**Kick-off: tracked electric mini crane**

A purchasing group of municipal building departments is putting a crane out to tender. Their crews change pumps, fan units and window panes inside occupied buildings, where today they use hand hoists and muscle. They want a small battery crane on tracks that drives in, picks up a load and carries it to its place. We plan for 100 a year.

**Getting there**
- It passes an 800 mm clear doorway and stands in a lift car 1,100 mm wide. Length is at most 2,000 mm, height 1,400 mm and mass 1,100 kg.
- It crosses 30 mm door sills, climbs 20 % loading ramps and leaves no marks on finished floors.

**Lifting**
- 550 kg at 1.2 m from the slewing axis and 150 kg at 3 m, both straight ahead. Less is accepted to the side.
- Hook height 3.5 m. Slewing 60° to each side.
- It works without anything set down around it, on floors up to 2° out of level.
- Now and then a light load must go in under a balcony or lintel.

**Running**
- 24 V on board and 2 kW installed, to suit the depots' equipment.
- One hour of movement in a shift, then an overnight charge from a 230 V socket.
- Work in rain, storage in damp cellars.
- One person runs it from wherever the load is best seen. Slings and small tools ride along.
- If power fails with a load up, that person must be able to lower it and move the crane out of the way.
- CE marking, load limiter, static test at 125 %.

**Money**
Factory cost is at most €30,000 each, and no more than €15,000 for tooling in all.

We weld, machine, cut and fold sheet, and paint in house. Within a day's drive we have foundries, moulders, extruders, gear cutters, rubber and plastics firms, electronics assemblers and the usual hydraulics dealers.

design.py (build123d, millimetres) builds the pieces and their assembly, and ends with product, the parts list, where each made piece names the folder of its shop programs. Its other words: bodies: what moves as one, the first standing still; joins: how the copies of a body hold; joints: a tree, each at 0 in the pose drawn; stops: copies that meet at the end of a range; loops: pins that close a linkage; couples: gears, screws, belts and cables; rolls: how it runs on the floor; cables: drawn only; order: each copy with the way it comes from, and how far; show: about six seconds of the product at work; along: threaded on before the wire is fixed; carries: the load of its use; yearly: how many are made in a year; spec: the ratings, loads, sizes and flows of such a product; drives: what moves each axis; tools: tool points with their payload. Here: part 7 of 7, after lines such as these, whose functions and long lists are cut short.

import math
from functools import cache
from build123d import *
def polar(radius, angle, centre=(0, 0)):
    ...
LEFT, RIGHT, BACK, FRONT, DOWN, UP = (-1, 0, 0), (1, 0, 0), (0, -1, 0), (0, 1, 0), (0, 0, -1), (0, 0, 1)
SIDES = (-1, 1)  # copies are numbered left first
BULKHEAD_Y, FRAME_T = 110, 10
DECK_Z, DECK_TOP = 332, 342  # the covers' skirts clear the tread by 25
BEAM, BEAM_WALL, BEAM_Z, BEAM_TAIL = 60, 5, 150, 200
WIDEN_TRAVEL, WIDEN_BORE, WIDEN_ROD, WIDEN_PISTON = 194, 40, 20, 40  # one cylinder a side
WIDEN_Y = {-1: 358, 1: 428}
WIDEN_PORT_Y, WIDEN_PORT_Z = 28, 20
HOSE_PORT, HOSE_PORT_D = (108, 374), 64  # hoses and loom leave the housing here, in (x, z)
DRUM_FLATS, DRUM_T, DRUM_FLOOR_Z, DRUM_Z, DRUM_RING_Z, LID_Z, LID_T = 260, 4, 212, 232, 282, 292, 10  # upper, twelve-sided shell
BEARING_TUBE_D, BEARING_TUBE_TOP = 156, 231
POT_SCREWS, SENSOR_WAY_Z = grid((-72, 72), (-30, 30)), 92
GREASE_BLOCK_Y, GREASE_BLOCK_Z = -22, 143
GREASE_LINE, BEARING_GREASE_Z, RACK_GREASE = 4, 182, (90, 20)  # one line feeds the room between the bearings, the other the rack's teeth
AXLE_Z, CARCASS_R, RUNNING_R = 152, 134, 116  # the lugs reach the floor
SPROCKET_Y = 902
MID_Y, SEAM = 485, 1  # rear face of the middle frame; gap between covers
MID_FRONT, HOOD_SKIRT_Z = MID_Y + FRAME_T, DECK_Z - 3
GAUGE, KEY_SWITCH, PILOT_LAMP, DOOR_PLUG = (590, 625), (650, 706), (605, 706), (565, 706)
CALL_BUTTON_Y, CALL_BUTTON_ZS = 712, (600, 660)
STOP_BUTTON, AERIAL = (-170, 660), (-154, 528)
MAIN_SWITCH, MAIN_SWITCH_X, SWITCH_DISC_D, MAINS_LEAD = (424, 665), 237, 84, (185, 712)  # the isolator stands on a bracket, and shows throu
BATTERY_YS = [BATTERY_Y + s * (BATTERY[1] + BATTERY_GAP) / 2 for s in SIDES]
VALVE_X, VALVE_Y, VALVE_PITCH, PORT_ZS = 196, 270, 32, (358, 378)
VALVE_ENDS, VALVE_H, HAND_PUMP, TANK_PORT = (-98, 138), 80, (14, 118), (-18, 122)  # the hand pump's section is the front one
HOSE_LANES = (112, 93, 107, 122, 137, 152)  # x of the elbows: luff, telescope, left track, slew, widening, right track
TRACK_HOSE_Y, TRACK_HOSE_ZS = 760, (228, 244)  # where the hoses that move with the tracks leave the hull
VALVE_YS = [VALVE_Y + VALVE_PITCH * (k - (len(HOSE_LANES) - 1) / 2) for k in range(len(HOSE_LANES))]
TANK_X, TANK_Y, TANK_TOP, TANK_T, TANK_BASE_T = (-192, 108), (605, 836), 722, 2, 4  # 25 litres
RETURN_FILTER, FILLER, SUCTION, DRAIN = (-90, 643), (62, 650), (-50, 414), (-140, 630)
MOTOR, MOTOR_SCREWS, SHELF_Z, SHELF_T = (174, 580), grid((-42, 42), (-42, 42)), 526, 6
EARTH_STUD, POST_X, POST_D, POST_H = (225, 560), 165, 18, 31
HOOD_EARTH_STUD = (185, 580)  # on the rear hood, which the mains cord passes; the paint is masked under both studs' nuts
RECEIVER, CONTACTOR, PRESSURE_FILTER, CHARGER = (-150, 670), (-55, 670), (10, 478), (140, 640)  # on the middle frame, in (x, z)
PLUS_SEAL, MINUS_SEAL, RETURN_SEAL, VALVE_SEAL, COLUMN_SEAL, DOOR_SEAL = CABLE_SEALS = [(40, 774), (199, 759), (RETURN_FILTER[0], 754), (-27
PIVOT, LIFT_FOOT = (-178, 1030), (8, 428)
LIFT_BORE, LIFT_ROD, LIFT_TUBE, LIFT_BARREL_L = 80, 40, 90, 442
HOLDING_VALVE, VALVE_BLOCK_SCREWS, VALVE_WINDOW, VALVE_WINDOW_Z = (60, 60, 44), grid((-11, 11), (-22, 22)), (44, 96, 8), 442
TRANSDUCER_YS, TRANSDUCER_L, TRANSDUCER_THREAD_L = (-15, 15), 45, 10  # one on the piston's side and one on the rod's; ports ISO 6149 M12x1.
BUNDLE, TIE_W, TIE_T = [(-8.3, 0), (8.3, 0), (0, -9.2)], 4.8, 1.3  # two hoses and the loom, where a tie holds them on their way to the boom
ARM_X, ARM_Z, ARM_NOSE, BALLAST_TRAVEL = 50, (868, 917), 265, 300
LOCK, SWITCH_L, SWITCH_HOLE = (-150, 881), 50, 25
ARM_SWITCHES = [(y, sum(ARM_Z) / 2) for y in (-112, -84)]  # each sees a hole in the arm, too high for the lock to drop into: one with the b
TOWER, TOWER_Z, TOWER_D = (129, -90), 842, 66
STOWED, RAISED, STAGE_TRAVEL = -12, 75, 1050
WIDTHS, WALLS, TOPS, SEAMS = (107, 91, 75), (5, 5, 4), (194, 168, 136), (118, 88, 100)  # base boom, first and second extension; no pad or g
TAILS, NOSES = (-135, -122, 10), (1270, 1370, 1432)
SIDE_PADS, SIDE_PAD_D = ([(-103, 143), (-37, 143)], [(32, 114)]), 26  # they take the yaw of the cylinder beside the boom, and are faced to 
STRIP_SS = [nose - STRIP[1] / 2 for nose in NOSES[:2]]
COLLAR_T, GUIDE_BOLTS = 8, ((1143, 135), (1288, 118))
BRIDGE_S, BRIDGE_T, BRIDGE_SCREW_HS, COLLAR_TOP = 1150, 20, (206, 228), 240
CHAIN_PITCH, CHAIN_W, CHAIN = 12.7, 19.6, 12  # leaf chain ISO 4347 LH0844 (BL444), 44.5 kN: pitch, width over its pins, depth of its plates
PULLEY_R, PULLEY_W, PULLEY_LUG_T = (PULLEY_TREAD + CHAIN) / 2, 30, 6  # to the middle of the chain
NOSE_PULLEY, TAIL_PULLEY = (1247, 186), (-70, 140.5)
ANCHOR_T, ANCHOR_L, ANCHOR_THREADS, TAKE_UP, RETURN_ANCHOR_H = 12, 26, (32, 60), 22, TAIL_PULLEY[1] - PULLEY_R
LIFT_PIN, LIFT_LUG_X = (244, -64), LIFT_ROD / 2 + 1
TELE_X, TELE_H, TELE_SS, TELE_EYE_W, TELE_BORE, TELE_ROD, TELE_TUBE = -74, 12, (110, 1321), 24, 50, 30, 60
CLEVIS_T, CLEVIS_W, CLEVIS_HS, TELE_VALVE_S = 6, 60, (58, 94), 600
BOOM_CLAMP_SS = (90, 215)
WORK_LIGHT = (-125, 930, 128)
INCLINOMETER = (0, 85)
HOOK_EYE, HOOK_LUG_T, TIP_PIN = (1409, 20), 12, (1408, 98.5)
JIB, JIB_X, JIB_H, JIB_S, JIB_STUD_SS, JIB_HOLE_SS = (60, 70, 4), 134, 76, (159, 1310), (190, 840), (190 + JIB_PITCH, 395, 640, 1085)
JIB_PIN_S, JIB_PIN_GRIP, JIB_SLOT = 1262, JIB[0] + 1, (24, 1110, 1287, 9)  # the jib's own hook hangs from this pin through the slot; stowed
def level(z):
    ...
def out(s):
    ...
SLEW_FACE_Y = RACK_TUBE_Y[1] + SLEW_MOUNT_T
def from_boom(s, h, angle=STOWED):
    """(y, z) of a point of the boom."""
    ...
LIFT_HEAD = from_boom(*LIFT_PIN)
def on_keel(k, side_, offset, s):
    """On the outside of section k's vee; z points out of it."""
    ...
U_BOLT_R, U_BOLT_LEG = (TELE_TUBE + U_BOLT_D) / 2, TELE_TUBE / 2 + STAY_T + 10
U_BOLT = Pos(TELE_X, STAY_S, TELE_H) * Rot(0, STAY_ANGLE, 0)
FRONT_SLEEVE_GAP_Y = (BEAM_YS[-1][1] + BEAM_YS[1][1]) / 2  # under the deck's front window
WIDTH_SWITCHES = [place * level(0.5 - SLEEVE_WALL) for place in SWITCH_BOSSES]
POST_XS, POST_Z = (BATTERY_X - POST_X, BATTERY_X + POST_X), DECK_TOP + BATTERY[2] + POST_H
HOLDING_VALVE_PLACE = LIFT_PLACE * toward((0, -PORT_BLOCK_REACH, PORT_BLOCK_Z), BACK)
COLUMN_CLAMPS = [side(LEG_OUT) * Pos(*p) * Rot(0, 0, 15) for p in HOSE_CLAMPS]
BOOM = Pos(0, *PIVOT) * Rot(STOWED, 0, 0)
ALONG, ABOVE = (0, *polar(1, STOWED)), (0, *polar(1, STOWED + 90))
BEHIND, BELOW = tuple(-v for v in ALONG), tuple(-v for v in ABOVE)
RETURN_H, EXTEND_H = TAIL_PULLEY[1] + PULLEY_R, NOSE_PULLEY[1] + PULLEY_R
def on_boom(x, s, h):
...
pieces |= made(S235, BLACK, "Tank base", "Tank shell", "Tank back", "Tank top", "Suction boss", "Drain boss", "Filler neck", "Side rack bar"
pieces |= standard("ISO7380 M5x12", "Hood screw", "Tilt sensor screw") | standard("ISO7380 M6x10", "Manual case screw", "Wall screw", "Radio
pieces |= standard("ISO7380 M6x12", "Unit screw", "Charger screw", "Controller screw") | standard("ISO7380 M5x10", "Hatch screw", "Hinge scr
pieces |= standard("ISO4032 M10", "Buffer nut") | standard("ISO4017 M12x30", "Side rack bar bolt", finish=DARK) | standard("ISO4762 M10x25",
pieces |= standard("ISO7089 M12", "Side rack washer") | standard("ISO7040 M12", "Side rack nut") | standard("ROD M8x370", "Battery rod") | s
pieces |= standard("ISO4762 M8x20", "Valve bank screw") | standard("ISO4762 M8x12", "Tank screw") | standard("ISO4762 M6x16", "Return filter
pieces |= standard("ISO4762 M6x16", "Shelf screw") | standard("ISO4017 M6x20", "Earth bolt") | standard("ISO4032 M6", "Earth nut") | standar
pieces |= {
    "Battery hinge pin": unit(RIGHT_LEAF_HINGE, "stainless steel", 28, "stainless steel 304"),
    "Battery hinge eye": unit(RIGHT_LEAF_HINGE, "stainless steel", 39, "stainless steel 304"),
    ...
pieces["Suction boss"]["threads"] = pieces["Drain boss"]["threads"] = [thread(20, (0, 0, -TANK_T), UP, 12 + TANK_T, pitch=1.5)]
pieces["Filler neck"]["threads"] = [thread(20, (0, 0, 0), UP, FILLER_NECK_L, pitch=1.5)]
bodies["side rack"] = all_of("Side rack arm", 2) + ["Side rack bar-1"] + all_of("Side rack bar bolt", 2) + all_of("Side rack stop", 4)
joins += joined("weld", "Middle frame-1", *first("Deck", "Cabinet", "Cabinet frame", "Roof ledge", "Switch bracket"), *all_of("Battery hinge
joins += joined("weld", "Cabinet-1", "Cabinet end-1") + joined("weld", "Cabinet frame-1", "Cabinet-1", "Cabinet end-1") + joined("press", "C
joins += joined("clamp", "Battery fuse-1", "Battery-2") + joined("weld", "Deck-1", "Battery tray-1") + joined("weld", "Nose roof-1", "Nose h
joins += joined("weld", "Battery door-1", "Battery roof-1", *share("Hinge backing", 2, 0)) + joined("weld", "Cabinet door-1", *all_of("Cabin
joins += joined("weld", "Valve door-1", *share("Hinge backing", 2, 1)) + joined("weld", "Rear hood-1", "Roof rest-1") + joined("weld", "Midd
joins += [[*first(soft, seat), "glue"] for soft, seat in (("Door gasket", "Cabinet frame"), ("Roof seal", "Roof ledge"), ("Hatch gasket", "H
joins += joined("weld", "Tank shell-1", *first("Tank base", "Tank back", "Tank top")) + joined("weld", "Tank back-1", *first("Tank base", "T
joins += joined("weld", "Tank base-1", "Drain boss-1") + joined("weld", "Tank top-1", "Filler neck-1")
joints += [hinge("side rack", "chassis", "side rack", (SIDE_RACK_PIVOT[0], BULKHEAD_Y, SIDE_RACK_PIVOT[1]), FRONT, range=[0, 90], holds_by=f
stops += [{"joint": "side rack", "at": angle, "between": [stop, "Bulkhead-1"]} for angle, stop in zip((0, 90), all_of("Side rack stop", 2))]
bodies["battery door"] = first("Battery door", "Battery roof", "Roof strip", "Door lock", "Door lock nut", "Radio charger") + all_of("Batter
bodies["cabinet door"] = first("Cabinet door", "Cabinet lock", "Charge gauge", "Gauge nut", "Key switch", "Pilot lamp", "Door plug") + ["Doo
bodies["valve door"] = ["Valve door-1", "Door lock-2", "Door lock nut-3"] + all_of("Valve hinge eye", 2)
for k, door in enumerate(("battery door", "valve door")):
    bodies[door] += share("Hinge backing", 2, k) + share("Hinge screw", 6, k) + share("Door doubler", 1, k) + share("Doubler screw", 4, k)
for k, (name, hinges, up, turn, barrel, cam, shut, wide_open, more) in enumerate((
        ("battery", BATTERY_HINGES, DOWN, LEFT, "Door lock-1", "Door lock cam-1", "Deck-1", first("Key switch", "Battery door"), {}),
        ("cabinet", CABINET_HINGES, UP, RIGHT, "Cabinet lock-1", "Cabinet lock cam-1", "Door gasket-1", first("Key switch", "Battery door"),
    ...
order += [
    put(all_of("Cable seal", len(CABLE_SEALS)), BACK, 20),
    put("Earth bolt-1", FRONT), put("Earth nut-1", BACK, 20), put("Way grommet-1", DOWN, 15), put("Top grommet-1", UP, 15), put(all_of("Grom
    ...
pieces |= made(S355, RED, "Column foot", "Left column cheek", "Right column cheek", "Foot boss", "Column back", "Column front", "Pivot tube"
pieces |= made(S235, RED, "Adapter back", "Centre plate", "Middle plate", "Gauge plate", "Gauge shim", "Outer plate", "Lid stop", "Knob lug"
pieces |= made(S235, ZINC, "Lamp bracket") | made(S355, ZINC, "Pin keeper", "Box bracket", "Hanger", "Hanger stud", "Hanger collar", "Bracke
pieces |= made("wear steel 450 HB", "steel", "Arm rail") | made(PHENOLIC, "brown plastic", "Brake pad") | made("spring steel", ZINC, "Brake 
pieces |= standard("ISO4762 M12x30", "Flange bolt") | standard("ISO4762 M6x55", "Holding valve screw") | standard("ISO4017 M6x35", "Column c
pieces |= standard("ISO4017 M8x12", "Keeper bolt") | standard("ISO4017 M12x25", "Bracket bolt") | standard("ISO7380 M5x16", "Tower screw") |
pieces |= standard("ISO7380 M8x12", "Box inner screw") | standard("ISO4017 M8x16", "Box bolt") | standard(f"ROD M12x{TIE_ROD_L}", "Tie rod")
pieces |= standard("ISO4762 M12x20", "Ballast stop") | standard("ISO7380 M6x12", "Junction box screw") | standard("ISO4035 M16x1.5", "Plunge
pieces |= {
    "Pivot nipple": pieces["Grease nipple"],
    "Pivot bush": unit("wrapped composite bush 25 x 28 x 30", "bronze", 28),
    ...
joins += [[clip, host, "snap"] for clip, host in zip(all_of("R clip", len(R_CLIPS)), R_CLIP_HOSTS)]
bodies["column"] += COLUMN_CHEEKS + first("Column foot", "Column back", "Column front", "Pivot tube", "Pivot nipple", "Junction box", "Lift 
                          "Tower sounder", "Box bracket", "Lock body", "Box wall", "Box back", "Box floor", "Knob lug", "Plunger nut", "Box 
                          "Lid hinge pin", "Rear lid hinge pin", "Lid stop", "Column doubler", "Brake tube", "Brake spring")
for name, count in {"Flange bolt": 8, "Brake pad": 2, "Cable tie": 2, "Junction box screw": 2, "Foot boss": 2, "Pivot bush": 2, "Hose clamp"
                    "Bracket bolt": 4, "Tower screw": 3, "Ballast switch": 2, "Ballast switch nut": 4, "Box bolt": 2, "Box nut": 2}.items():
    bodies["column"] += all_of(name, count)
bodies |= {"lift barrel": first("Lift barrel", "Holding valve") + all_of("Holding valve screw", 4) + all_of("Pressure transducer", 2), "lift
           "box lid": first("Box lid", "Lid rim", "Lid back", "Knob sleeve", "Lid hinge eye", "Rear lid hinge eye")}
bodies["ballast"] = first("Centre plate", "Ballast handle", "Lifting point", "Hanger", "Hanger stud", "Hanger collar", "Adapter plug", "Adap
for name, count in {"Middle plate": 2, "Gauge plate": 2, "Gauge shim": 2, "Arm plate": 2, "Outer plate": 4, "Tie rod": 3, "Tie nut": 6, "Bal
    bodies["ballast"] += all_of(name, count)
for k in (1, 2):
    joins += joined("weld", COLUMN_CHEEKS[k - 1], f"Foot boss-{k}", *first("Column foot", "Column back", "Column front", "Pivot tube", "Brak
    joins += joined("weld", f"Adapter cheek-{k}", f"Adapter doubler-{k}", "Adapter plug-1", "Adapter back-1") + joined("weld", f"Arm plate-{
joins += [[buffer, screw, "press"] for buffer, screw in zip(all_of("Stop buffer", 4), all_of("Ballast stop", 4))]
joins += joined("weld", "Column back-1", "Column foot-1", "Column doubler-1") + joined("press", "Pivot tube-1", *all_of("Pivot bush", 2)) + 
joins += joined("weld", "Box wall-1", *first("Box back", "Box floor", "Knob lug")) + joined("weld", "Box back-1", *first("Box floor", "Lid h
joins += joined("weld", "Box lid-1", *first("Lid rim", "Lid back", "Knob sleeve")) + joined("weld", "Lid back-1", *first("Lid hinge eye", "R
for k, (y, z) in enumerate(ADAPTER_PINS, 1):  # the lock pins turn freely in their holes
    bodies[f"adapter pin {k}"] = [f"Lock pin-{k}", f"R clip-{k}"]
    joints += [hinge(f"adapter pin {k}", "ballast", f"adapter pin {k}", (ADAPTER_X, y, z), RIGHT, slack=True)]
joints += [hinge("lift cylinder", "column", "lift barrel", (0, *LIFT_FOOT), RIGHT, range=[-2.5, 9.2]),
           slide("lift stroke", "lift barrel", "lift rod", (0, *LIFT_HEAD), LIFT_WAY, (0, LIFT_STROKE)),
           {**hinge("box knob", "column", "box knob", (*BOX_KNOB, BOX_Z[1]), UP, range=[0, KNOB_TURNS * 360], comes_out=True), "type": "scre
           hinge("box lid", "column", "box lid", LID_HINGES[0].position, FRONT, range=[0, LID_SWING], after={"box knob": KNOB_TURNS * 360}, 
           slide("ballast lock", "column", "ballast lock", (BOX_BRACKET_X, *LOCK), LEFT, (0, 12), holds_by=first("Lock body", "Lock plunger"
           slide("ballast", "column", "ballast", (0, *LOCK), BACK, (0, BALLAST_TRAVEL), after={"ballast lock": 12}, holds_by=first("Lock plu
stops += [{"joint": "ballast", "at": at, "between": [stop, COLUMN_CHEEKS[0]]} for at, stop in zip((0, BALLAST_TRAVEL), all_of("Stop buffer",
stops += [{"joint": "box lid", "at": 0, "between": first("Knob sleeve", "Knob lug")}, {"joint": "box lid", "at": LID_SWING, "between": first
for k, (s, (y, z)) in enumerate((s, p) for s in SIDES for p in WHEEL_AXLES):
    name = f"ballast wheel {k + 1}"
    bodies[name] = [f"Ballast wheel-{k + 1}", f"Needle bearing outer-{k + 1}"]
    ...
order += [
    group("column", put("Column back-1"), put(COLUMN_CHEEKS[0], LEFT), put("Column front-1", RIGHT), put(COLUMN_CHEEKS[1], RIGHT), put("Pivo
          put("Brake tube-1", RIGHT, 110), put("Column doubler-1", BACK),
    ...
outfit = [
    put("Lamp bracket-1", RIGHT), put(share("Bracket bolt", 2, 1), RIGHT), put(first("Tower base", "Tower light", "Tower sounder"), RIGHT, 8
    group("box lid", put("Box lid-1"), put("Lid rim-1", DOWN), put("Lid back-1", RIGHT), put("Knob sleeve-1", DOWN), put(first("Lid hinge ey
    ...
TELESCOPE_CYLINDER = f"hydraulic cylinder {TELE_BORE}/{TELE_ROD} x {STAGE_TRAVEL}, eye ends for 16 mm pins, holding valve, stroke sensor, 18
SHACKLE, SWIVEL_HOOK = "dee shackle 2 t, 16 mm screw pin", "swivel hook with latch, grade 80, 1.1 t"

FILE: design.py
# The boom's folded halves are of the cold-forming grade S355MC, which takes a radius of one thickness
pieces |= made(S355, RED, "Base boom top", "Base boom keel", "Tail cap", "Left pivot ear", "Right pivot ear", "Lift lug", "Base collar", "Collar roof", "Chain bridge", "Lifting eye", "Winch lug", "Winch seat", "Light bracket",
               "Cylinder lug", "First extension top", "First extension keel", "Extension collar", "Nose lug", "Pulley lug", "Second extension top", "Second extension keel", "Anchor plate", "Hook lug", "Tip boss", "Jib stud", "Jib", "Jib nose",
               "Lift saddle", "Base band", "Extension band", "Tip band", "Clevis block", "Pad seat", "Tail tab")
pieces |= made(S235, RED, "Barrel stay", "Boom foot") | made(DC01, ZINC, "Pad shim")
pieces |= made(CRMO, ZINC, "Boom pin", "Lift head pin", "Telescope pin", "Tail pulley pin", "Nose pulley pin", "Jib pin") | made(C45, ZINC, "Tail pulley", "Nose pulley") | made(S355, ZINC, "Pulley spacer")
pieces |= made(POM, "black plastic", "First top pad", "Second top pad", "Keel pad", "Side pad") | made(BRONZE, "bronze", "Slide strip")
pieces |= standard("ISO4762 M8x20", "Bridge screw") | standard("ISO4032 M12", "Anchor nut") | standard("ISO4032 M8", "U bolt nut") | standard("ISO4762 M5x65", "Boom clamp bolt") | standard("ISO7380 M6x12", "Work light screw")
pieces |= standard("ISO7380 M5x12", "Inclinometer screw") | standard("DIN6799 12", "Telescope clip", "Pulley clip") | standard("ISO7380 M4x14", "Strip screw") | standard("ISO4035 M16", "Guide nut")
pieces |= standard("ISO10642 M5x16", "First pad screw") | standard("ISO10642 M5x20", "Second pad screw") | standard("ISO7380 M5x8", "Tail cap screw", "Tail tab screw") | standard("ISO7040 M12", "Anchor lock nut")
pieces |= {
    "Chain anchor": unit("leaf chain anchor M12 for LH0844, with its pin, 50 kN", ZINC, 80, threads=[thread(12, (0, 0, 0), DOWN, ANCHOR_THREADS[0], True)]),
    "Chain adjuster": unit("leaf chain anchor M12 for LH0844, with its pin, 50 kN, long thread", ZINC, 105, threads=[thread(12, (0, 0, 0), DOWN, ANCHOR_THREADS[1], True)]),
    "U bolt": unit(f"U-bolt M8 for {TELE_TUBE} mm tube", ZINC, 78, threads=[thread(8, (-U_BOLT_LEG, 0, s * U_BOLT_R), RIGHT, 25, True) for s in SIDES]),
    "Work light": unit("LED work light 24 V 18 W", "black plastic", 450, "aluminium A380", threads=back_threads([(0, -20), (0, 20)])),
    "Inclinometer": unit("boom angle sensor, two channels, 24 V, CAN", "black plastic", 60, "PBT-GF30"),
    "Telescope barrel": unit(TELESCOPE_CYLINDER, BLACK, 11000),
    "Telescope rod": unit(TELESCOPE_CYLINDER, "chrome", 7000),
    "Tail pulley bush": unit("wrapped composite bush 16 x 18 x 30", "bronze", 12),
    "Nose pulley bush": unit("wrapped composite bush 25 x 28 x 30", "bronze", 28),
    "Guide bolt": unit("set screw M16x25 with nylon tip", ZINC, 32, threads=[thread(16, (0, 0, 0), DOWN, 21, True)]),
    "Shackle": unit(SHACKLE, ZINC, 230, threads=[thread(16, (-6.5, 0, 0), LEFT, 13)]),
    "Shackle pin": unit(SHACKLE, "green paint", 90, threads=[thread(16, (0, 0, -26), DOWN, 15, True)]),
    "Swivel eye": unit(SWIVEL_HOOK, ZINC, 280),
    "Load hook": unit(SWIVEL_HOOK, ZINC, 750),
    "Jib head": unit("rubber end cap for 60 x 70 tube", "black rubber", 230, "rubber EPDM"),
    "Jib hook": unit("eye hook with latch, grade 80, 2 t", "green paint", 700),
}
for name, place in zip(("Base collar", "Extension collar"), GUIDE_BOLTS):
    pieces[name]["threads"] = [thread(16, (*place, 0), UP, COLLAR_T)]
bodies["boom"] = first("Base boom top", "Base boom keel", "Tail cap", "Left pivot ear", "Right pivot ear", "Boom pin", "Lift head pin", "Collar roof", "Chain bridge", "Lifting eye", "Winch seat", "Light bracket", "Work light",
                       "Inclinometer", "Cylinder lug", "Telescope barrel", "Telescope pin", "Telescope clip", "Jib", "Jib nose", "Jib head", "Lift saddle", "Base band", "Clevis block", "Barrel stay", "U bolt", "Chain adjuster",
                       "Chain anchor", "Boom foot") + share("R clip", 2, 2) + all_of("Hose clamp", 6)[2:] + ["Cable tie-3"]
bodies["boom"] += [f"{name}-{k}" for name in ("Pin keeper", "Pin bolt", "Keeper bolt") for k in (2, 3)]
for name, count in {"Lift lug": 2, "Tail cap screw": 2, "Tail tab": 2, "Tail tab screw": 2, "Base collar": 2, "Bridge screw": 4, "Anchor nut": 3, "U bolt nut": 2, "Winch lug": 2, "Boom clamp bolt": 2, "Work light screw": 2, "Inclinometer screw": 2, "Jib stud": 2}.items():
    bodies["boom"] += all_of(name, count)

bodies["first extension"] = first("First extension top", "First extension keel", "Nose lug", "Tail pulley pin", "Nose pulley pin", "Telescope rod", "Extension band", "Pulley clip")
bodies["first extension"] += ["Cylinder lug-2", "Clevis block-2", "Telescope pin-2", "Telescope clip-2", "Pin keeper-4", "Pin bolt-4", "Keeper bolt-4"]
for name, count in {"Extension collar": 2, "Pulley lug": 2, "Pulley spacer": 2, "Pad seat": 2, "Pad shim": 2, "First top pad": 2, "First pad screw": 4, "Keel pad": 2, "Side pad": 4}.items():
    bodies["first extension"] += all_of(name, count)
for k, section in enumerate(("boom", "first extension")):
    bodies[section] += share("Slide strip", 2, k) + share("Strip screw", 4, k) + share("Guide bolt", 2, k) + share("Guide nut", 2, k)
bodies["second extension"] = first("Second extension top", "Second extension keel", "Anchor plate", "Anchor lock nut", "Tip band", "Hook lug") + all_of("Tip boss", 2) + all_of("Second top pad", 2) + all_of("Second pad screw", 4) + all_of("Chain anchor", 3)[1:]
bodies["second extension"] += share("Pad seat", 2, 1) + share("Pad shim", 2, 1) + share("Keel pad", 2, 1) + share("Side pad", 2, 2)
bodies |= {"tail pulley": first("Tail pulley", "Tail pulley bush"), "nose pulley": first("Nose pulley", "Nose pulley bush"), "shackle": first("Shackle", "Shackle pin"), "swivel": ["Swivel eye-1"], "hook": ["Load hook-1"],
           "tip pin": ["Lock pin-3", "R clip-4"], "jib pin": ["Jib pin-1", "R clip-7"], "jib hook": ["Jib hook-1"]}
joins += joined("weld", "Base boom top-1", *first("Base boom keel", "Lifting eye", "Winch seat", "Light bracket"), *all_of("Base collar", 2), *all_of("Winch lug", 2))
joins += joined("weld", "Base boom keel-1", *first("Boom foot", "Left pivot ear", "Right pivot ear", "Lift saddle", "Base band", "Barrel stay"), *all_of("Base collar", 2), *all_of("Jib stud", 2))
joins += joined("weld", "Lift saddle-1", *all_of("Lift lug", 2)) + joined("weld", "Base band-1", *all_of("Base collar", 2)) + joined("weld", "Extension band-1", "First extension keel-1", *all_of("Extension collar", 2))
joins += joined("weld", "Collar roof-1", *all_of("Base collar", 2)) + joined("weld", "Clevis block-1", "Left pivot ear-1", "Cylinder lug-1") + joined("weld", "Clevis block-2", "Nose lug-1", "Cylinder lug-2")
joins += joined("weld", "Nose lug-1", "Extension collar-1") + joined("weld", "First extension top-1", *share("Pad seat", 2, 0)) + joined("weld", "Tip band-1", "Hook lug-1")
joins += joined("weld", "First extension top-1", "First extension keel-1", *all_of("Extension collar", 2), *all_of("Pulley lug", 2)) + joined("weld", "First extension keel-1", *all_of("Extension collar", 2))
joins += joined("weld", "Second extension top-1", "Second extension keel-1", "Anchor plate-1", *share("Pad seat", 2, 1)) + joined("weld", "Second extension keel-1", "Anchor plate-1", "Tip band-1", *all_of("Tip boss", 2))
joins += joined("press", "First extension top-1", *all_of("Side pad", 4)) + joined("press", "Second extension top-1", *share("Side pad", 2, 2))
joins += joined("press", "First extension keel-1", *share("Keel pad", 2, 0)) + joined("press", "Second extension keel-1", *share("Keel pad", 2, 1))
joins += joined("press", *bodies["tail pulley"]) + joined("press", *bodies["nose pulley"]) + joined("press", "Jib nose-1", "Jib head-1") + joined("weld", "Jib-1", "Jib nose-1") + joined("weld", "Tail cap-1", *all_of("Tail tab", 2))
joints += [hinge("luff", "column", "boom", (0, *PIVOT), RIGHT, range=[0, RAISED - STOWED]),
           slide("telescope", "boom", "first extension", on_boom(0, STRIP_SS[0], SEAMS[1]), ALONG, (0, STAGE_TRAVEL), after={"luff": -STOWED}),
           slide("second stage", "first extension", "second extension", on_boom(0, STRIP_SS[1], SEAMS[2]), ALONG, (0, STAGE_TRAVEL)),
           hinge("tail pulley", "first extension", "tail pulley", on_boom(0, *TAIL_PULLEY), RIGHT), hinge("nose pulley", "first extension", "nose pulley", on_boom(0, *NOSE_PULLEY), RIGHT),
           hinge("tip pin", "second extension", "tip pin", on_boom(0, *TIP_PIN), RIGHT, slack=True),
           hinge("jib pin", "boom", "jib pin", on_boom(JIB_X, JIB_PIN_S, JIB_H), RIGHT, slack=True), hinge("jib hook", "jib pin", "jib hook", on_boom(JIB_X, JIB_PIN_S, JIB_H), RIGHT, slack=True),
           hinge("shackle", "second extension", "shackle", on_boom(0, *HOOK_EYE), RIGHT, slack=True),
           hinge("hook eye", "shackle", "swivel", (0, from_boom(*HOOK_EYE)[0], from_boom(*HOOK_EYE)[1] - 45), RIGHT, slack=True),
           hinge("hook swivel", "swivel", "hook", (0, from_boom(*HOOK_EYE)[0], from_boom(*HOOK_EYE)[1] - 112), UP)]
couples += [{"follows": "second stage", "drive": "telescope", "ratio": 1, "cable": True}]  # two leaf chains pull it out and in, and turn the two pulleys


def luff_arm(angle):
    """The lift cylinder's lever about the boom's pivot."""
    y, z = from_boom(*LIFT_PIN, angle)
    return abs((y - PIVOT[0]) * (z - LIFT_FOOT[1]) - (z - PIVOT[1]) * (y - LIFT_FOOT[0])) / math.dist((y, z), LIFT_FOOT)


# Luffing is rated with the boom level, where the cylinder holds 550 kg at full reach; the limiter allows less there, lest the crane tip.
# The chart asks most with 550 kg at 1.2 m and the boom fully out, at 66.6 degrees: 7900 N m, of the 13200 that a lever of 163 mm gives there.
# That is 102 bar with the seals' friction; a test load of 125% stands at 120 bar, under the holding valve's 210.
drives += [{"joint": "luff", "by": first("Lift barrel", "Lift rod"), "rated": round(0.95 * pull(LIFT_BORE) * luff_arm(0) / 1000, -2), "peak": round(pull(LIFT_BORE) * luff_arm(0) / 1000, -2), "speed": 7, "brake": True},
           {"joint": "telescope", "by": first("Telescope barrel", "Telescope rod"), "rated": round(0.95 * pull(TELE_BORE, TELE_ROD), -2), "peak": round(pull(TELE_BORE), -2), "speed": 50, "brake": True}]  # rated: drawing in


def keel_way(s):
    return tuple(Plane(BOOM * on_keel(0, s, 0, 0)).z_dir)


def drawn_out(*inner):
    return {copy: [100 * v for v in ALONG] for body in inner for copy in bodies[body] if not copy.startswith("Telescope")}


def guide_steps(k, *inner):
    """Slide strips and guide bolts go into the nose of section k, with the inner bodies drawn out a little."""
    steps = [put(share("Slide strip", 2, k), ALONG, 80, aside=drawn_out(*inner))]
    for j, s in enumerate(SIDES):
        steps += [put(share("Strip screw", 2, 2 * k + j), keel_way(s), 12), put(f"Guide bolt-{2 * k + j + 1}", out(s), 30), put(f"Guide nut-{2 * k + j + 1}", out(s), 15)]
    return steps


def pad_steps(k, section):
    """The keel, side and top pads go onto the tail of an extension."""
    steps = [put(f"Keel pad-{2 * k + j + 1}", keel_way(s), 15) for j, s in enumerate(SIDES)]
    steps += [put(f"Side pad-{4 * k + j + 1}", out(s), 15) for j, s in enumerate(SIDES * len(SIDE_PADS[k]))]
    return [*steps, put(share("Pad shim", 2, k), ABOVE, 15), put(all_of(f"{section} top pad", 2), ABOVE, 15), put(all_of(f"{section} pad screw", 4), ABOVE, 25)]


EXTENSIONS = ("first extension", "second extension", "tail pulley", "nose pulley")
order += [
    group("second extension", put("Second extension keel-1"), put("Second extension top-1", ABOVE), put("Anchor plate-1", BEHIND), put("Tip band-1", BELOW), put("Hook lug-1", BELOW), put("Tip boss-1", LEFT), put("Tip boss-2", RIGHT),
          put(share("Pad seat", 2, 1), ABOVE), put("Chain anchor-3", BEHIND, 35), put("Chain anchor-2", ALONG, 35), put("Anchor lock nut-1", BEHIND, 30), *pad_steps(1, "Second")),
    *[group(name, put(bodies[name][0]), put(bodies[name][1], RIGHT)) for name in ("tail pulley", "nose pulley")],
    group("extensions", put("First extension top-1"), put(all_of("Pulley lug", 2), BELOW), put("First extension keel-1", BELOW), put("Extension band-1", BELOW), put("Extension collar-1", LEFT), put("Extension collar-2", RIGHT),
          put("Nose lug-1", LEFT), put("Clevis block-2", LEFT), put("Cylinder lug-2", LEFT), put(share("Pad seat", 2, 0), ABOVE), *pad_steps(0, "First"),
          put("@tail pulley", ABOVE, 90), put("Tail pulley pin-1", RIGHT, 80), put("Pulley clip-1", BEHIND, 60), put("@second extension", ALONG, 1450), *guide_steps(1, "second extension"),
          put("@nose pulley", ABOVE, 70), put(all_of("Pulley spacer", 2), ABOVE, 50), put("Nose pulley pin-1", RIGHT, 130), put("Pin keeper-4", RIGHT), put(["Pin bolt-4", "Keeper bolt-4"], RIGHT, 25)),
    group("base boom", put("Base boom keel-1"), put("Base boom top-1", ABOVE), put(first("Lift saddle", "Base band", "Boom foot"), BELOW),
          put(first("Left pivot ear", "Base collar", "Light bracket", "Barrel stay"), LEFT), put("Clevis block-1", LEFT), put("Cylinder lug-1", LEFT),
          put(["Right pivot ear-1", "Base collar-2", *all_of("Jib stud", 2)], RIGHT), put(all_of("Lift lug", 2), BELOW), put([*first("Collar roof", "Lifting eye", "Winch seat"), *all_of("Winch lug", 2)], ABOVE, 60)),
    group("chain bridge", put("Chain bridge-1"), put("Anchor nut-3", ALONG), put("Chain adjuster-1", ALONG, 65), put("Anchor nut-1", BEHIND, 25), put("Chain anchor-1", BEHIND), put("Anchor nut-2", ALONG, 20)),
    group("tail cap", put("Tail cap-1"), put("Tail tab-1", LEFT), put("Tail tab-2", RIGHT)),
    group("boom", put("@base boom"), put("@extensions", ALONG, 1450), *guide_steps(0, *EXTENSIONS), put("@chain bridge", path=[[30 * v for v in ALONG], [90 * v for v in ABOVE]], aside=drawn_out(*EXTENSIONS)),
          put("@tail cap", BEHIND, 90), put(all_of("Tail cap screw", 2), ABOVE, 15), put("Tail tab screw-1", LEFT, 15), put("Tail tab screw-2", RIGHT, 15),
          put(share("Bridge screw", 2, 0), LEFT, 25), put(share("Bridge screw", 2, 1), RIGHT, 25),
          put(first("Telescope barrel", "Telescope rod"), BELOW, 130), put(all_of("Telescope pin", 2), RIGHT, 50), put(all_of("Telescope clip", 2), ALONG, 25),
          put("U bolt-1", Plane(BOOM * U_BOLT).x_dir, 85), put(all_of("U bolt nut", 2), -Plane(BOOM * U_BOLT).x_dir, 15),
          put("Work light-1", ALONG), put(all_of("Work light screw", 2), BEHIND, 20), put("Inclinometer-1", LEFT), put(all_of("Inclinometer screw", 2), LEFT, 20),
          put(["Hose clamp-3", "Hose clamp-5"], ABOVE), put(["Hose clamp-4", "Hose clamp-6"], ABOVE), put(all_of("Boom clamp bolt", 2), ABOVE, 70)),
    put("@boom", UP, 200), put(first("Boom pin", "Lift head pin"), RIGHT, 140), put(["Pin keeper-2", "Pin keeper-3"], RIGHT), put(["Pin bolt-2", "Pin bolt-3", "Keeper bolt-2", "Keeper bolt-3"], RIGHT, 25),
    *outfit,
    group("jib", put("Jib-1"), put("Jib nose-1", ALONG), put("Jib head-1", ALONG), put("Jib hook-1", ABOVE, 90), put("Jib pin-1", LEFT, 90), put("R clip-7", ABOVE, 50)),
    put("@jib", RIGHT, 100), put("Lock pin-3", LEFT, 110), put(share("R clip", 3, 1), ABOVE, 50),
    put(first("Shackle", "Swivel eye", "Load hook"), DOWN, 60), put("Shackle pin-1", RIGHT, 50), put(all_of("Cable tie", len(CABLE_TIES)), in_place="tied"),
]

# Hoses, cables and chains
def laid(body, d, *corners, place=Pos()):
    """Points and directions of a run that is clipped to one body, rounded at its corners."""
    points = [(place * Pos(*corner)).position for corner in corners]
    ways = [(b - a).normalized() for a, b in zip(points, points[1:])]
    run = [(points[0], ways[0])]
    for p, a, b in zip(points[1:], ways, ways[1:]):
        turn = a.get_angle(b)
        leg, steps = BEND * d * math.tan(math.radians(turn) / 2), math.ceil(turn / 31)
        arc = Edge.make_tangent_arc(p - a * leg, a, p + b * leg)
        run += [(arc @ (k / steps), arc % (k / steps)) for k in range(steps + 1)]
    run.append((points[-1], ways[-1]))
    return [free(body, p, way) for k, (p, way) in enumerate(run) if k + 1 == len(run) or (run[k + 1][0] - p).length > d / 3]


def free(body, point, way):
    return [body, [round(v, 2) for v in point], [round(v, 4) for v in Vector(way).normalized()]]


def cable(d, *through, finish="black rubber"):
    return {"d": d, "finish": finish, "through": list(through)}


def wire(d, *corners, body="chassis", finish="black rubber", **more):
    return cable(d, *laid(body, d, *corners, **more), finish=finish)


def through(seal, *ys):
    """Corners on either side of a seal in the middle frame."""
    return [(seal[0], y, seal[1]) for y in ys]


def over_pulley(centre, way):
    """Half a turn, from the pulley's top, round its nose (way 1) or tail side."""
    return [free("first extension", on_boom(0, *polar(PULLEY_R, 90 - way * a, centre)), (0, *polar(way, STOWED - way * a))) for a in range(0, 181, 30)]


def boom_loop(k, x, h):
    """Strand k of the bundle: from the column, behind the signal tower, to the first clamp on the boom."""
    tied = [free(body, (place * Pos(*BUNDLE[k])).position, Plane(place).z_dir) for body, place in zip(("column", "column", "boom"), CABLE_TIES)]
    return [*tied, free("boom", on_boom(x, BOOM_CLAMP_SS[0] - 15, h), ALONG)]


def track_hose(s, row, port, drop_x):
    """From its last clip, in the deck's window, it hangs in a free bight in the hull's nose. The bight swings over as the track widens, and is as long wide as narrow."""
    drop_y, z, lane, port_z = 574 + 14 * row, TRACK_HOSE_ZS[row], s * (148 + 16 * row), 146 - 18 * row
    x, port_y = drop_x - s * WIDEN_TRAVEL / 2, SPROCKET_Y - math.sqrt(66 ** 2 - (AXLE_Z - port_z) ** 2)
    feed = [port, *[(lane_x, drop_y, port[2]) for lane_x in dict.fromkeys((port[0], drop_x))], (drop_x, drop_y, port[2] - BEND * HOSE)]
    tail = [(x, TRACK_HOSE_Y - 24, z), (x + 11 * s, TRACK_HOSE_Y, z), (lane, TRACK_HOSE_Y, z), (lane, TRACK_HOSE_Y, port_z), (lane, port_y, port_z)]
    return cable(HOSE, *laid("chassis", HOSE, *feed), *laid(("left track", "right track")[s > 0], HOSE, *tail))


BEND = 3.4  # radius, in diameters
HOSE, WRAPPED_HOSE, SMALL_HOSE, BATTERY_CABLE, LOOM = 12, 16, 10, 11, 10
LUFF_BIGHT_X, LUFF_BIGHT_Y, LUFF_BIGHT_H = 102, -20, 155  # the luff hoses arch beside the right cheek, so high over their elbows, and reach round it at full slew
TELE_BIGHT_X, TELE_BIGHT_Y, TELE_BIGHT_H = 98, -56, 20  # the telescope hoses run low along the column's foot before they rise to their clamps
PLUS, GREY = "red rubber", "grey rubber"
CLAMP_H, VALVE_PORT_SS = TOPS[0] + 14, (TELE_VALVE_S - 45, TELE_VALVE_S + 45)
# Pushing 550 kg out on the steep boom loads the extension chain with 9.7 kN: 4.6 times safe, and its anchors 5.1 times
cables = [cable(CHAIN, free("boom", on_boom(0, BRIDGE_S + BRIDGE_T + TAKE_UP + ANCHOR_L, EXTEND_H), ALONG), *over_pulley(NOSE_PULLEY, 1), free("second extension", on_boom(0, TAILS[2] + ANCHOR_L, EXTEND_H - 2 * PULLEY_R), BEHIND), finish=DARK),
          cable(CHAIN, free("boom", on_boom(0, BRIDGE_S - ANCHOR_L, RETURN_H), BEHIND), *over_pulley(TAIL_PULLEY, -1), free("second extension", on_boom(0, TAILS[2] - ANCHOR_T - ANCHOR_L, RETURN_ANCHOR_H), ALONG), finish=DARK)]
# Oil: tank, pump, pressure filter, valve bank, return filter; two hoses from each valve section to its cylinder or motor
cables += [wire(20, (SUCTION[0] + 30, MOTOR[1], SUCTION[1]), (MOTOR[0] - 46, MOTOR[1], SUCTION[1])),
           wire(HOSE, (MOTOR[0] - 46, MOTOR[1] - 24, PRESSURE_FILTER[1]), (PRESSURE_FILTER[0] + 33, MOTOR[1] - 24, PRESSURE_FILTER[1])),
           wire(HOSE, (PRESSURE_FILTER[0] + 33, 520, 452), (80, 520, 452), (140, 520, 402), (215, 520, 402), (215, VALVE_Y + VALVE_ENDS[1], 402)),
           wire(HOSE, *[(VALVE_X + TANK_PORT[0], VALVE_Y + TANK_PORT[1], z) for z in (DECK_TOP + VALVE_H, RETURN_SEAL[1])], *through(RETURN_SEAL, VALVE_Y + TANK_PORT[1], RETURN_FILTER[1] - 48))]
for row, (z, s) in enumerate(zip(PORT_ZS, SIDES)):
    luff, telescope, left, slew, widening, right = ([(x, y - 8, z), (x, BULKHEAD_Y - FRAME_T, z)] if k < 2 else [(x, y + 8, z), (x, 556 + 14 * row, z)] for k, (x, y) in enumerate(zip(HOSE_LANES, VALVE_YS)))
    drop_y, feed_x, tee_x, port_ys = slew[1][1], 44 - 14 * row, -20 - 18 * row, [WIDEN_Y[k] + k * WIDEN_PORT_Y for k in SIDES]
    clamps = [(place * Pos(15 * s, y, 14)).position for place, y in zip(COLUMN_CLAMPS, (-15, 15))]
    cables += [cable(HOSE, *laid("chassis", HOSE, luff[0], (luff[0][0], 72 + 6 * s, z), (luff[0][0], 60 + 6 * s, z + 70)),  # the bights at the column's foot are the slack for slewing
                     free("column", (LUFF_BIGHT_X, LUFF_BIGHT_Y + 2 * s, z + LUFF_BIGHT_H), BACK), *laid("lift barrel", HOSE, (luff[0][0], 14 * s + 40, -4), (luff[0][0], 14 * s, 22), (HOLDING_VALVE[0] / 2, 14 * s, 22), place=HOLDING_VALVE_PLACE)),
               cable(WRAPPED_HOSE, *laid("chassis", WRAPPED_HOSE, *telescope), free("column", (TELE_BIGHT_X, TELE_BIGHT_Y + 10 * s, z + TELE_BIGHT_H), (-0.1, -0.7, 0.7)), *laid("column", WRAPPED_HOSE, *clamps), *boom_loop(row, 15 * s, CLAMP_H),
                     *laid("boom", WRAPPED_HOSE, (15 * s, BOOM_CLAMP_SS[1], CLAMP_H), (15 * s, VALVE_PORT_SS[row] - 68, CLAMP_H + 2), (TELE_X - 7, VALVE_PORT_SS[row], CLAMP_H + 2), (TELE_X - 7, VALVE_PORT_SS[row], TELE_H + 100), place=BOOM)),
               wire(SMALL_HOSE, *slew, (66 - 18 * row, drop_y, 256), (66 - 18 * row, SLEW_FACE_Y + 100, 256)),
               wire(SMALL_HOSE, *widening, (widening[1][0], drop_y, 226), (feed_x, drop_y, 226), (feed_x, port_ys[1], 226), (feed_x, port_ys[1], BEAM_Z + WIDEN_PORT_Z)),
               wire(SMALL_HOSE, *[(tee_x, y, BEAM_Z + WIDEN_PORT_Z + dz) for y, dz in zip(sorted(2 * port_ys), (0, 38, 38, 0))]),
               track_hose(-1, row, left[0], -100), track_hose(1, row, right[0], right[0][0])]
# Grease
cables += [wire(GREASE_LINE, (100, -30, GREASE_BLOCK_Z + 23), (100, -30, BEARING_GREASE_Z), (100, 0, BEARING_GREASE_Z), (BEARING_TUBE_D / 2, 0, BEARING_GREASE_Z)),
           wire(GREASE_LINE, (RACK_GREASE[0], GREASE_BLOCK_Y + 16, 150), (*RACK_GREASE, 150), (*RACK_GREASE, DRUM_FLOOR_Z))]
# Supply and stop circuit
#   230 V 10 A mains: plug, 3 x 1.5 mm2 cord, sealed charger, and its earth to studs on the middle frame and the rear hood; 24 V 25 A from it, over a 30 A fuse, to the battery posts in 4 mm2.
#   24 V 125 A power rail: two 12 V batteries in series, terminal fuse, isolator, strip fuse and contactor, pump motor (85 A rated, 120 A peak), in 35 mm2.
#   24 V 15 A control rail: from the fuse on the contactor's live side, with the minus from the motor's stud, to the valve driver board (J1), and on to controller and receiver.
#   The stop button's two NC contacts, the receiver's stop relay and the controller's two-channel safety relay lie in series with the valve rail and the contactor coil; when one opens, the holding valves and spring brakes lock every axis.
#   The controller opens its relay if an axis moves on past the chart's limit or unbidden, if a coil's current differs from its order, or if the board falls silent.
#   Valve driver board: twelve 0.8 A coils (luff, telescope, slew, widening, two tracks) by the valve loom, each section's current measured and regulated; the contactor coil by the supply cable, CAN to the controller.
#   Controller: two push buttons, radio receiver, level and slew sensors, four width switches (two a track) and the transmitter's charger, each by its own cable; key switch, gauge and pilot lamp by the door loom.
#   Column loom (24 V 3 A, CAN) to the junction box: two pressure transducers, two ballast switches, signal tower; by the boom loom the stroke sensor, boom angle sensor and work light.
#   The limiter takes the load from the piston side's pressure less the rod side's, and stops the crane if the two channels of a transducer differ by 5 bar.
#   Without power: let the side rack down, open the valve door, shift a spool by its knob and work the hand pump; its oil opens the holding valves and the track brakes.
cables += [wire(BATTERY_CABLE, *[(POST_XS[0] - 4, y, z) for y, z in ((BATTERY_YS[0], POST_Z), (BATTERY_YS[0], 755), (BATTERY_YS[1], 755), (BATTERY_YS[1], POST_Z))]),
           wire(BATTERY_CABLE, (POST_XS[1] + 45, 384, POST_Z - 9), (222, 338, MAIN_SWITCH[1]), (222, MAIN_SWITCH[0] - 25, MAIN_SWITCH[1]), finish=PLUS),
           wire(BATTERY_CABLE, (225, MAIN_SWITCH[0], MAIN_SWITCH[1] + 25), (225, MAIN_SWITCH[0], PLUS_SEAL[1]), *through(PLUS_SEAL, MAIN_SWITCH[0], 568), (PLUS_SEAL[0], 568, 650), (-31, 568, 650), finish=PLUS),
           wire(BATTERY_CABLE, (-70, 570, 659), (-70, 585, 773), (95, 585, 773), (144, MOTOR[1], 761), finish=PLUS),
           wire(BATTERY_CABLE, *through(MINUS_SEAL, 575, BATTERY_YS[0]), (POST_XS[1], BATTERY_YS[0], MINUS_SEAL[1]), (POST_XS[1], BATTERY_YS[0], POST_Z)),
           wire(8, (238, *MAINS_LEAD), (154, *MAINS_LEAD), (154, MAINS_LEAD[0], 600), (154, 417, 600)),
           wire(6, (CHARGER[0] - 50, 445, 708), (POST_XS[1], 445, 708), (POST_XS[1], BATTERY_YS[1] + 14, 708), finish=PLUS),
           wire(6, (CHARGER[0] - 50, 462, 718.5), (22, 462, 718.5), (22, 290, 718.5), (22, BATTERY_YS[0], 708), (POST_XS[1] - 9, BATTERY_YS[0], 708)),
           wire(4, (CHARGER[0] + 50, 450, EARTH_STUD[1]), (EARTH_STUD[0], 450, EARTH_STUD[1]), (EARTH_STUD[0], MID_FRONT - 20, EARTH_STUD[1]), finish="#9bc01c rubber"),
           wire(4, (EARTH_STUD[0], MID_Y - 8, EARTH_STUD[1] + 3), (EARTH_STUD[0], MID_Y - 8, HOOD_EARTH_STUD[1]), (EARTH_STUD[0], 405, HOOD_EARTH_STUD[1]), (165, 405, HOOD_EARTH_STUD[1]), (165, 170, HOOD_EARTH_STUD[1]),
                (HOOD_EARTH_STUD[0], 150, HOOD_EARTH_STUD[1]), (HOOD_EARTH_STUD[0], BULKHEAD_Y + 20, HOOD_EARTH_STUD[1]), finish="#9bc01c rubber"),
           wire(5, (199, 585, 760), (199, 616, 760), (-38, 616, 760), (-38, 520, 760), (-38, 520, 718)),
           wire(8, (-55, 520, 718), (-55, 520, 778), (-265, 570, 778), (-265, 570, 580), (-230, 570, 580), finish=GREY),
           wire(HOSE, (-228, 522, 540), (-274, 522, 540), (-274, 522, 600), (-274, 538, 660), *through(VALVE_SEAL, 538, 440), (-200, VALVE_YS[-1], VALVE_SEAL[1]), (120, VALVE_YS[-1], VALVE_SEAL[1]), (120, VALVE_YS[-1], 481), (VALVE_X - 27, VALVE_YS[-1], 481), finish=GREY),
           wire(6, (-224, 640, 595), (-224, 640, 616), finish=GREY),
           wire(6, (STOP_BUTTON[0] - 10, STOP_BUTTON[1], 768), (-272, STOP_BUTTON[1], 768), (-272, 584, 768), (-272, 584, 690), (-241, 584, 690), finish=GREY),
           wire(6, (-170, 535, 740), (-170, 535, 768), (-274, 556, 768), (-274, 556, 690), (-241, 556, 690), finish=GREY),
           wire(4, (*AERIAL, 781), (*AERIAL, 740)),

           wire(5, (-260, 558, DECK_TOP + 26), (-260, 558, 500), (-247, 566, 624), finish=GREY),
           wire(5, (0, 18, 77), (0, 52, 77), (0, 68, SENSOR_WAY_Z), (0, FRONT_SLEEVE_GAP_Y, SENSOR_WAY_Z + 2), (0, FRONT_SLEEVE_GAP_Y, 215), (-60, 541, 215), (-60, 541, 380), (-275, 540, 380), (-275, 540, 500), (-247, 550, 624), finish=GREY),
           *[wire(5, (place * level(SWITCH_L)).position, (place.position.X, place.position.Y, z), (-108, y, z), (-108, y, 396), (x, y, 396), (x, y, 500), (-247, end, 624), finish=GREY)
             for place, (x, y, z, end) in zip(WIDTH_SWITCHES, ((-266, 528, 298, 539), (-267, 547, 272, 555.5), (-261, 535, 284, 544.5), (-274, 553, 260, 561)))],
           cable(4, *laid("battery door", 4, (-319, 320, 445), (-305, 320, 445), (-305, 462, 445), (-305, 462, 420)), *laid("chassis", 4, *through(DOOR_SEAL, 480, 550), (-283, 550, 440), (-283, 550, 500), (-262, 583, 600), (-247, 583, 624)), finish=GREY),
           wire(5, (-282, KEY_SWITCH[0] - 10, KEY_SWITCH[1]), (-282, PILOT_LAMP[0] + 10, PILOT_LAMP[1]), body="cabinet door", finish=GREY),
           wire(5, (-286, 598, PILOT_LAMP[1] - 7), (-286, 598, GAUGE[1] + 24), body="cabinet door", finish=GREY),
           cable(6, *laid("cabinet door", 6, (-306, GAUGE[0] - 25, GAUGE[1]), (-306, 512, GAUGE[1]), (-306, 512, 600)), free("chassis", (-304, 545, 512), FRONT),
                 *laid("chassis", 6, (-290, 600, 560), (-262, 622, 590), (-247, 622, 624)), finish=GREY),
           wire(5, (-295, CALL_BUTTON_Y, CALL_BUTTON_ZS[0]), (-247, CALL_BUTTON_Y, CALL_BUTTON_ZS[0]), (-247, 645, CALL_BUTTON_ZS[0]), (-247, 645, 624), finish=GREY),
           wire(5, (-295, CALL_BUTTON_Y, CALL_BUTTON_ZS[1]), (-262, CALL_BUTTON_Y, CALL_BUTTON_ZS[1]), (-262, 665, CALL_BUTTON_ZS[1]), (-241, 665, CALL_BUTTON_ZS[1]), finish=GREY),
           cable(LOOM, *laid("chassis", LOOM, (-248, 543, 646), *through(COLUMN_SEAL, 543, 325), (130, 325, COLUMN_SEAL[1]), (130, 152, COLUMN_SEAL[1]), (130, 152, HOSE_PORT[1]), (130, BULKHEAD_Y - FRAME_T, HOSE_PORT[1])), free("column", (130, -20, 400), (0, -0.6, 0.8)), free("column", (130, -50, 490), (-0.15, -0.1, 1)),
                 *laid("column", LOOM, (98, -55, 600), (90, -86, 783), (-4, -86, 783), (-4, -120, 783))),
           wire(5, (4, -120, 803), (4, -100, 803), (*TOWER, 808), (*TOWER, TOWER_Z), body="column"),
           *[cable(5, *laid("lift barrel", 5, (-HOLDING_VALVE[0] / 2 - TRANSDUCER_L, port, 22), (x, port, 22), (x, 40, 22), place=HOLDING_VALVE_PLACE),
                   *laid("column", 5, (x, y, 560), (x, y, z), (end, y, z), (end, -120, z))) for port, (x, y, z, end) in zip(TRANSDUCER_YS, ((-102, -94, 777, -10), (-94, -100, 782, -18)))],
           *[wire(5, (x, -120, 798), (x, way, 798), (-141, way, 798), (-141, y, z), (-121, y, z), body="column") for (y, z), x, way in zip(ARM_SWITCHES, (-20, -10), (-102, -93))],
           cable(8, *laid("column", 8, (12, -120, 793), (12, -93, 793), (76, -98, 793), (94, -109, 786)), *boom_loop(2, 15, CLAMP_H + 29),
                 *laid("boom", 8, (15, BOOM_CLAMP_SS[1], CLAMP_H + 29), (15, 244, CLAMP_H + 29), (0, 286, CLAMP_H + 4), (0, TELE_VALVE_S - 76, CLAMP_H + 4), (TELE_X - 7, TELE_VALVE_S, CLAMP_H + 4), (TELE_X - 7, TELE_VALVE_S, TELE_H + 78), place=BOOM)),
           wire(5, (-72, TELE_VALVE_S - 65, 80), (-66, 160, 102), (-66, 70, 102), (-74, INCLINOMETER[0] + 15, INCLINOMETER[1] + 8), body="boom", place=BOOM),
           wire(5, (-82, TELE_VALVE_S + 65, 55), (-82, 840, 55), (WORK_LIGHT[0], 900, 55), (WORK_LIGHT[0], 955, 55), (WORK_LIGHT[0], 955, WORK_LIGHT[2] - 52), body="boom", place=BOOM)]

# Load chart: the kilograms that the limiter allows at 1.2, 2.3 and 3.3 m
#   Within 25 degrees of straight ahead, tracks wide, ballast out: 550, 300, 190.
#   Slewed further, tracks wide, ballast out: 360, 200, 130.
#   Unless all four width switches report wide, a third of the front figures at any slew; with the ballast in, two thirds of each figure.
#   A broken wire reads as narrow.
HOOK_POINT = [0, from_boom(*HOOK_EYE)[0], from_boom(*HOOK_EYE)[1] - 246]
product = {
    "name": "Tracked electric mini crane",
    "yearly": 100,
    "pieces": pieces,
    "bodies": bodies,
    "joins": joins,
    "joints": joints,
    "stops": stops,
    "loops": [{"between": ["lift rod", "boom"], "at": [0, *LIFT_HEAD], "axis": list(RIGHT)}],
    "couples": couples,
    "drives": drives,
    "rolls": {"along": list(FRONT), "wheels": [["left drive", "Sprocket-1"], ["right drive", "Sprocket-2"]]},  # it runs on the tracks that these drive
    "tools": [{"on": "Load hook-1", "at": HOOK_POINT, "payload_kg": 550}],
    "carries": [{"on": ["Load hook-1"], "newtons": 5400}],
    "cables": cables,
    "order": order,
    "show": [{"move": {"roll": 400, "left widening": WIDEN_TRAVEL, "right widening": WIDEN_TRAVEL, "ballast lock": 12}, "seconds": 1.5},
             {"move": {"ballast": BALLAST_TRAVEL, "luff": 50, "shackle": -50}, "seconds": 1.5},
             {"move": {"telescope": STAGE_TRAVEL, "ballast lock": 0}, "seconds": 1.5},
             {"move": {"slew": 55}, "seconds": 1.5}],
    "spec": {"size": [None, None, 1261], "grams": 960000, "volts": 24, "watts": 2000,
             "flows": [{"of": "hydraulic oil", "bar": 0, "in": [*RETURN_FILTER, TANK_TOP - 140], "out": [SUCTION[0] + 28, MOTOR[1], SUCTION[1]], "bore": 13}]},
}
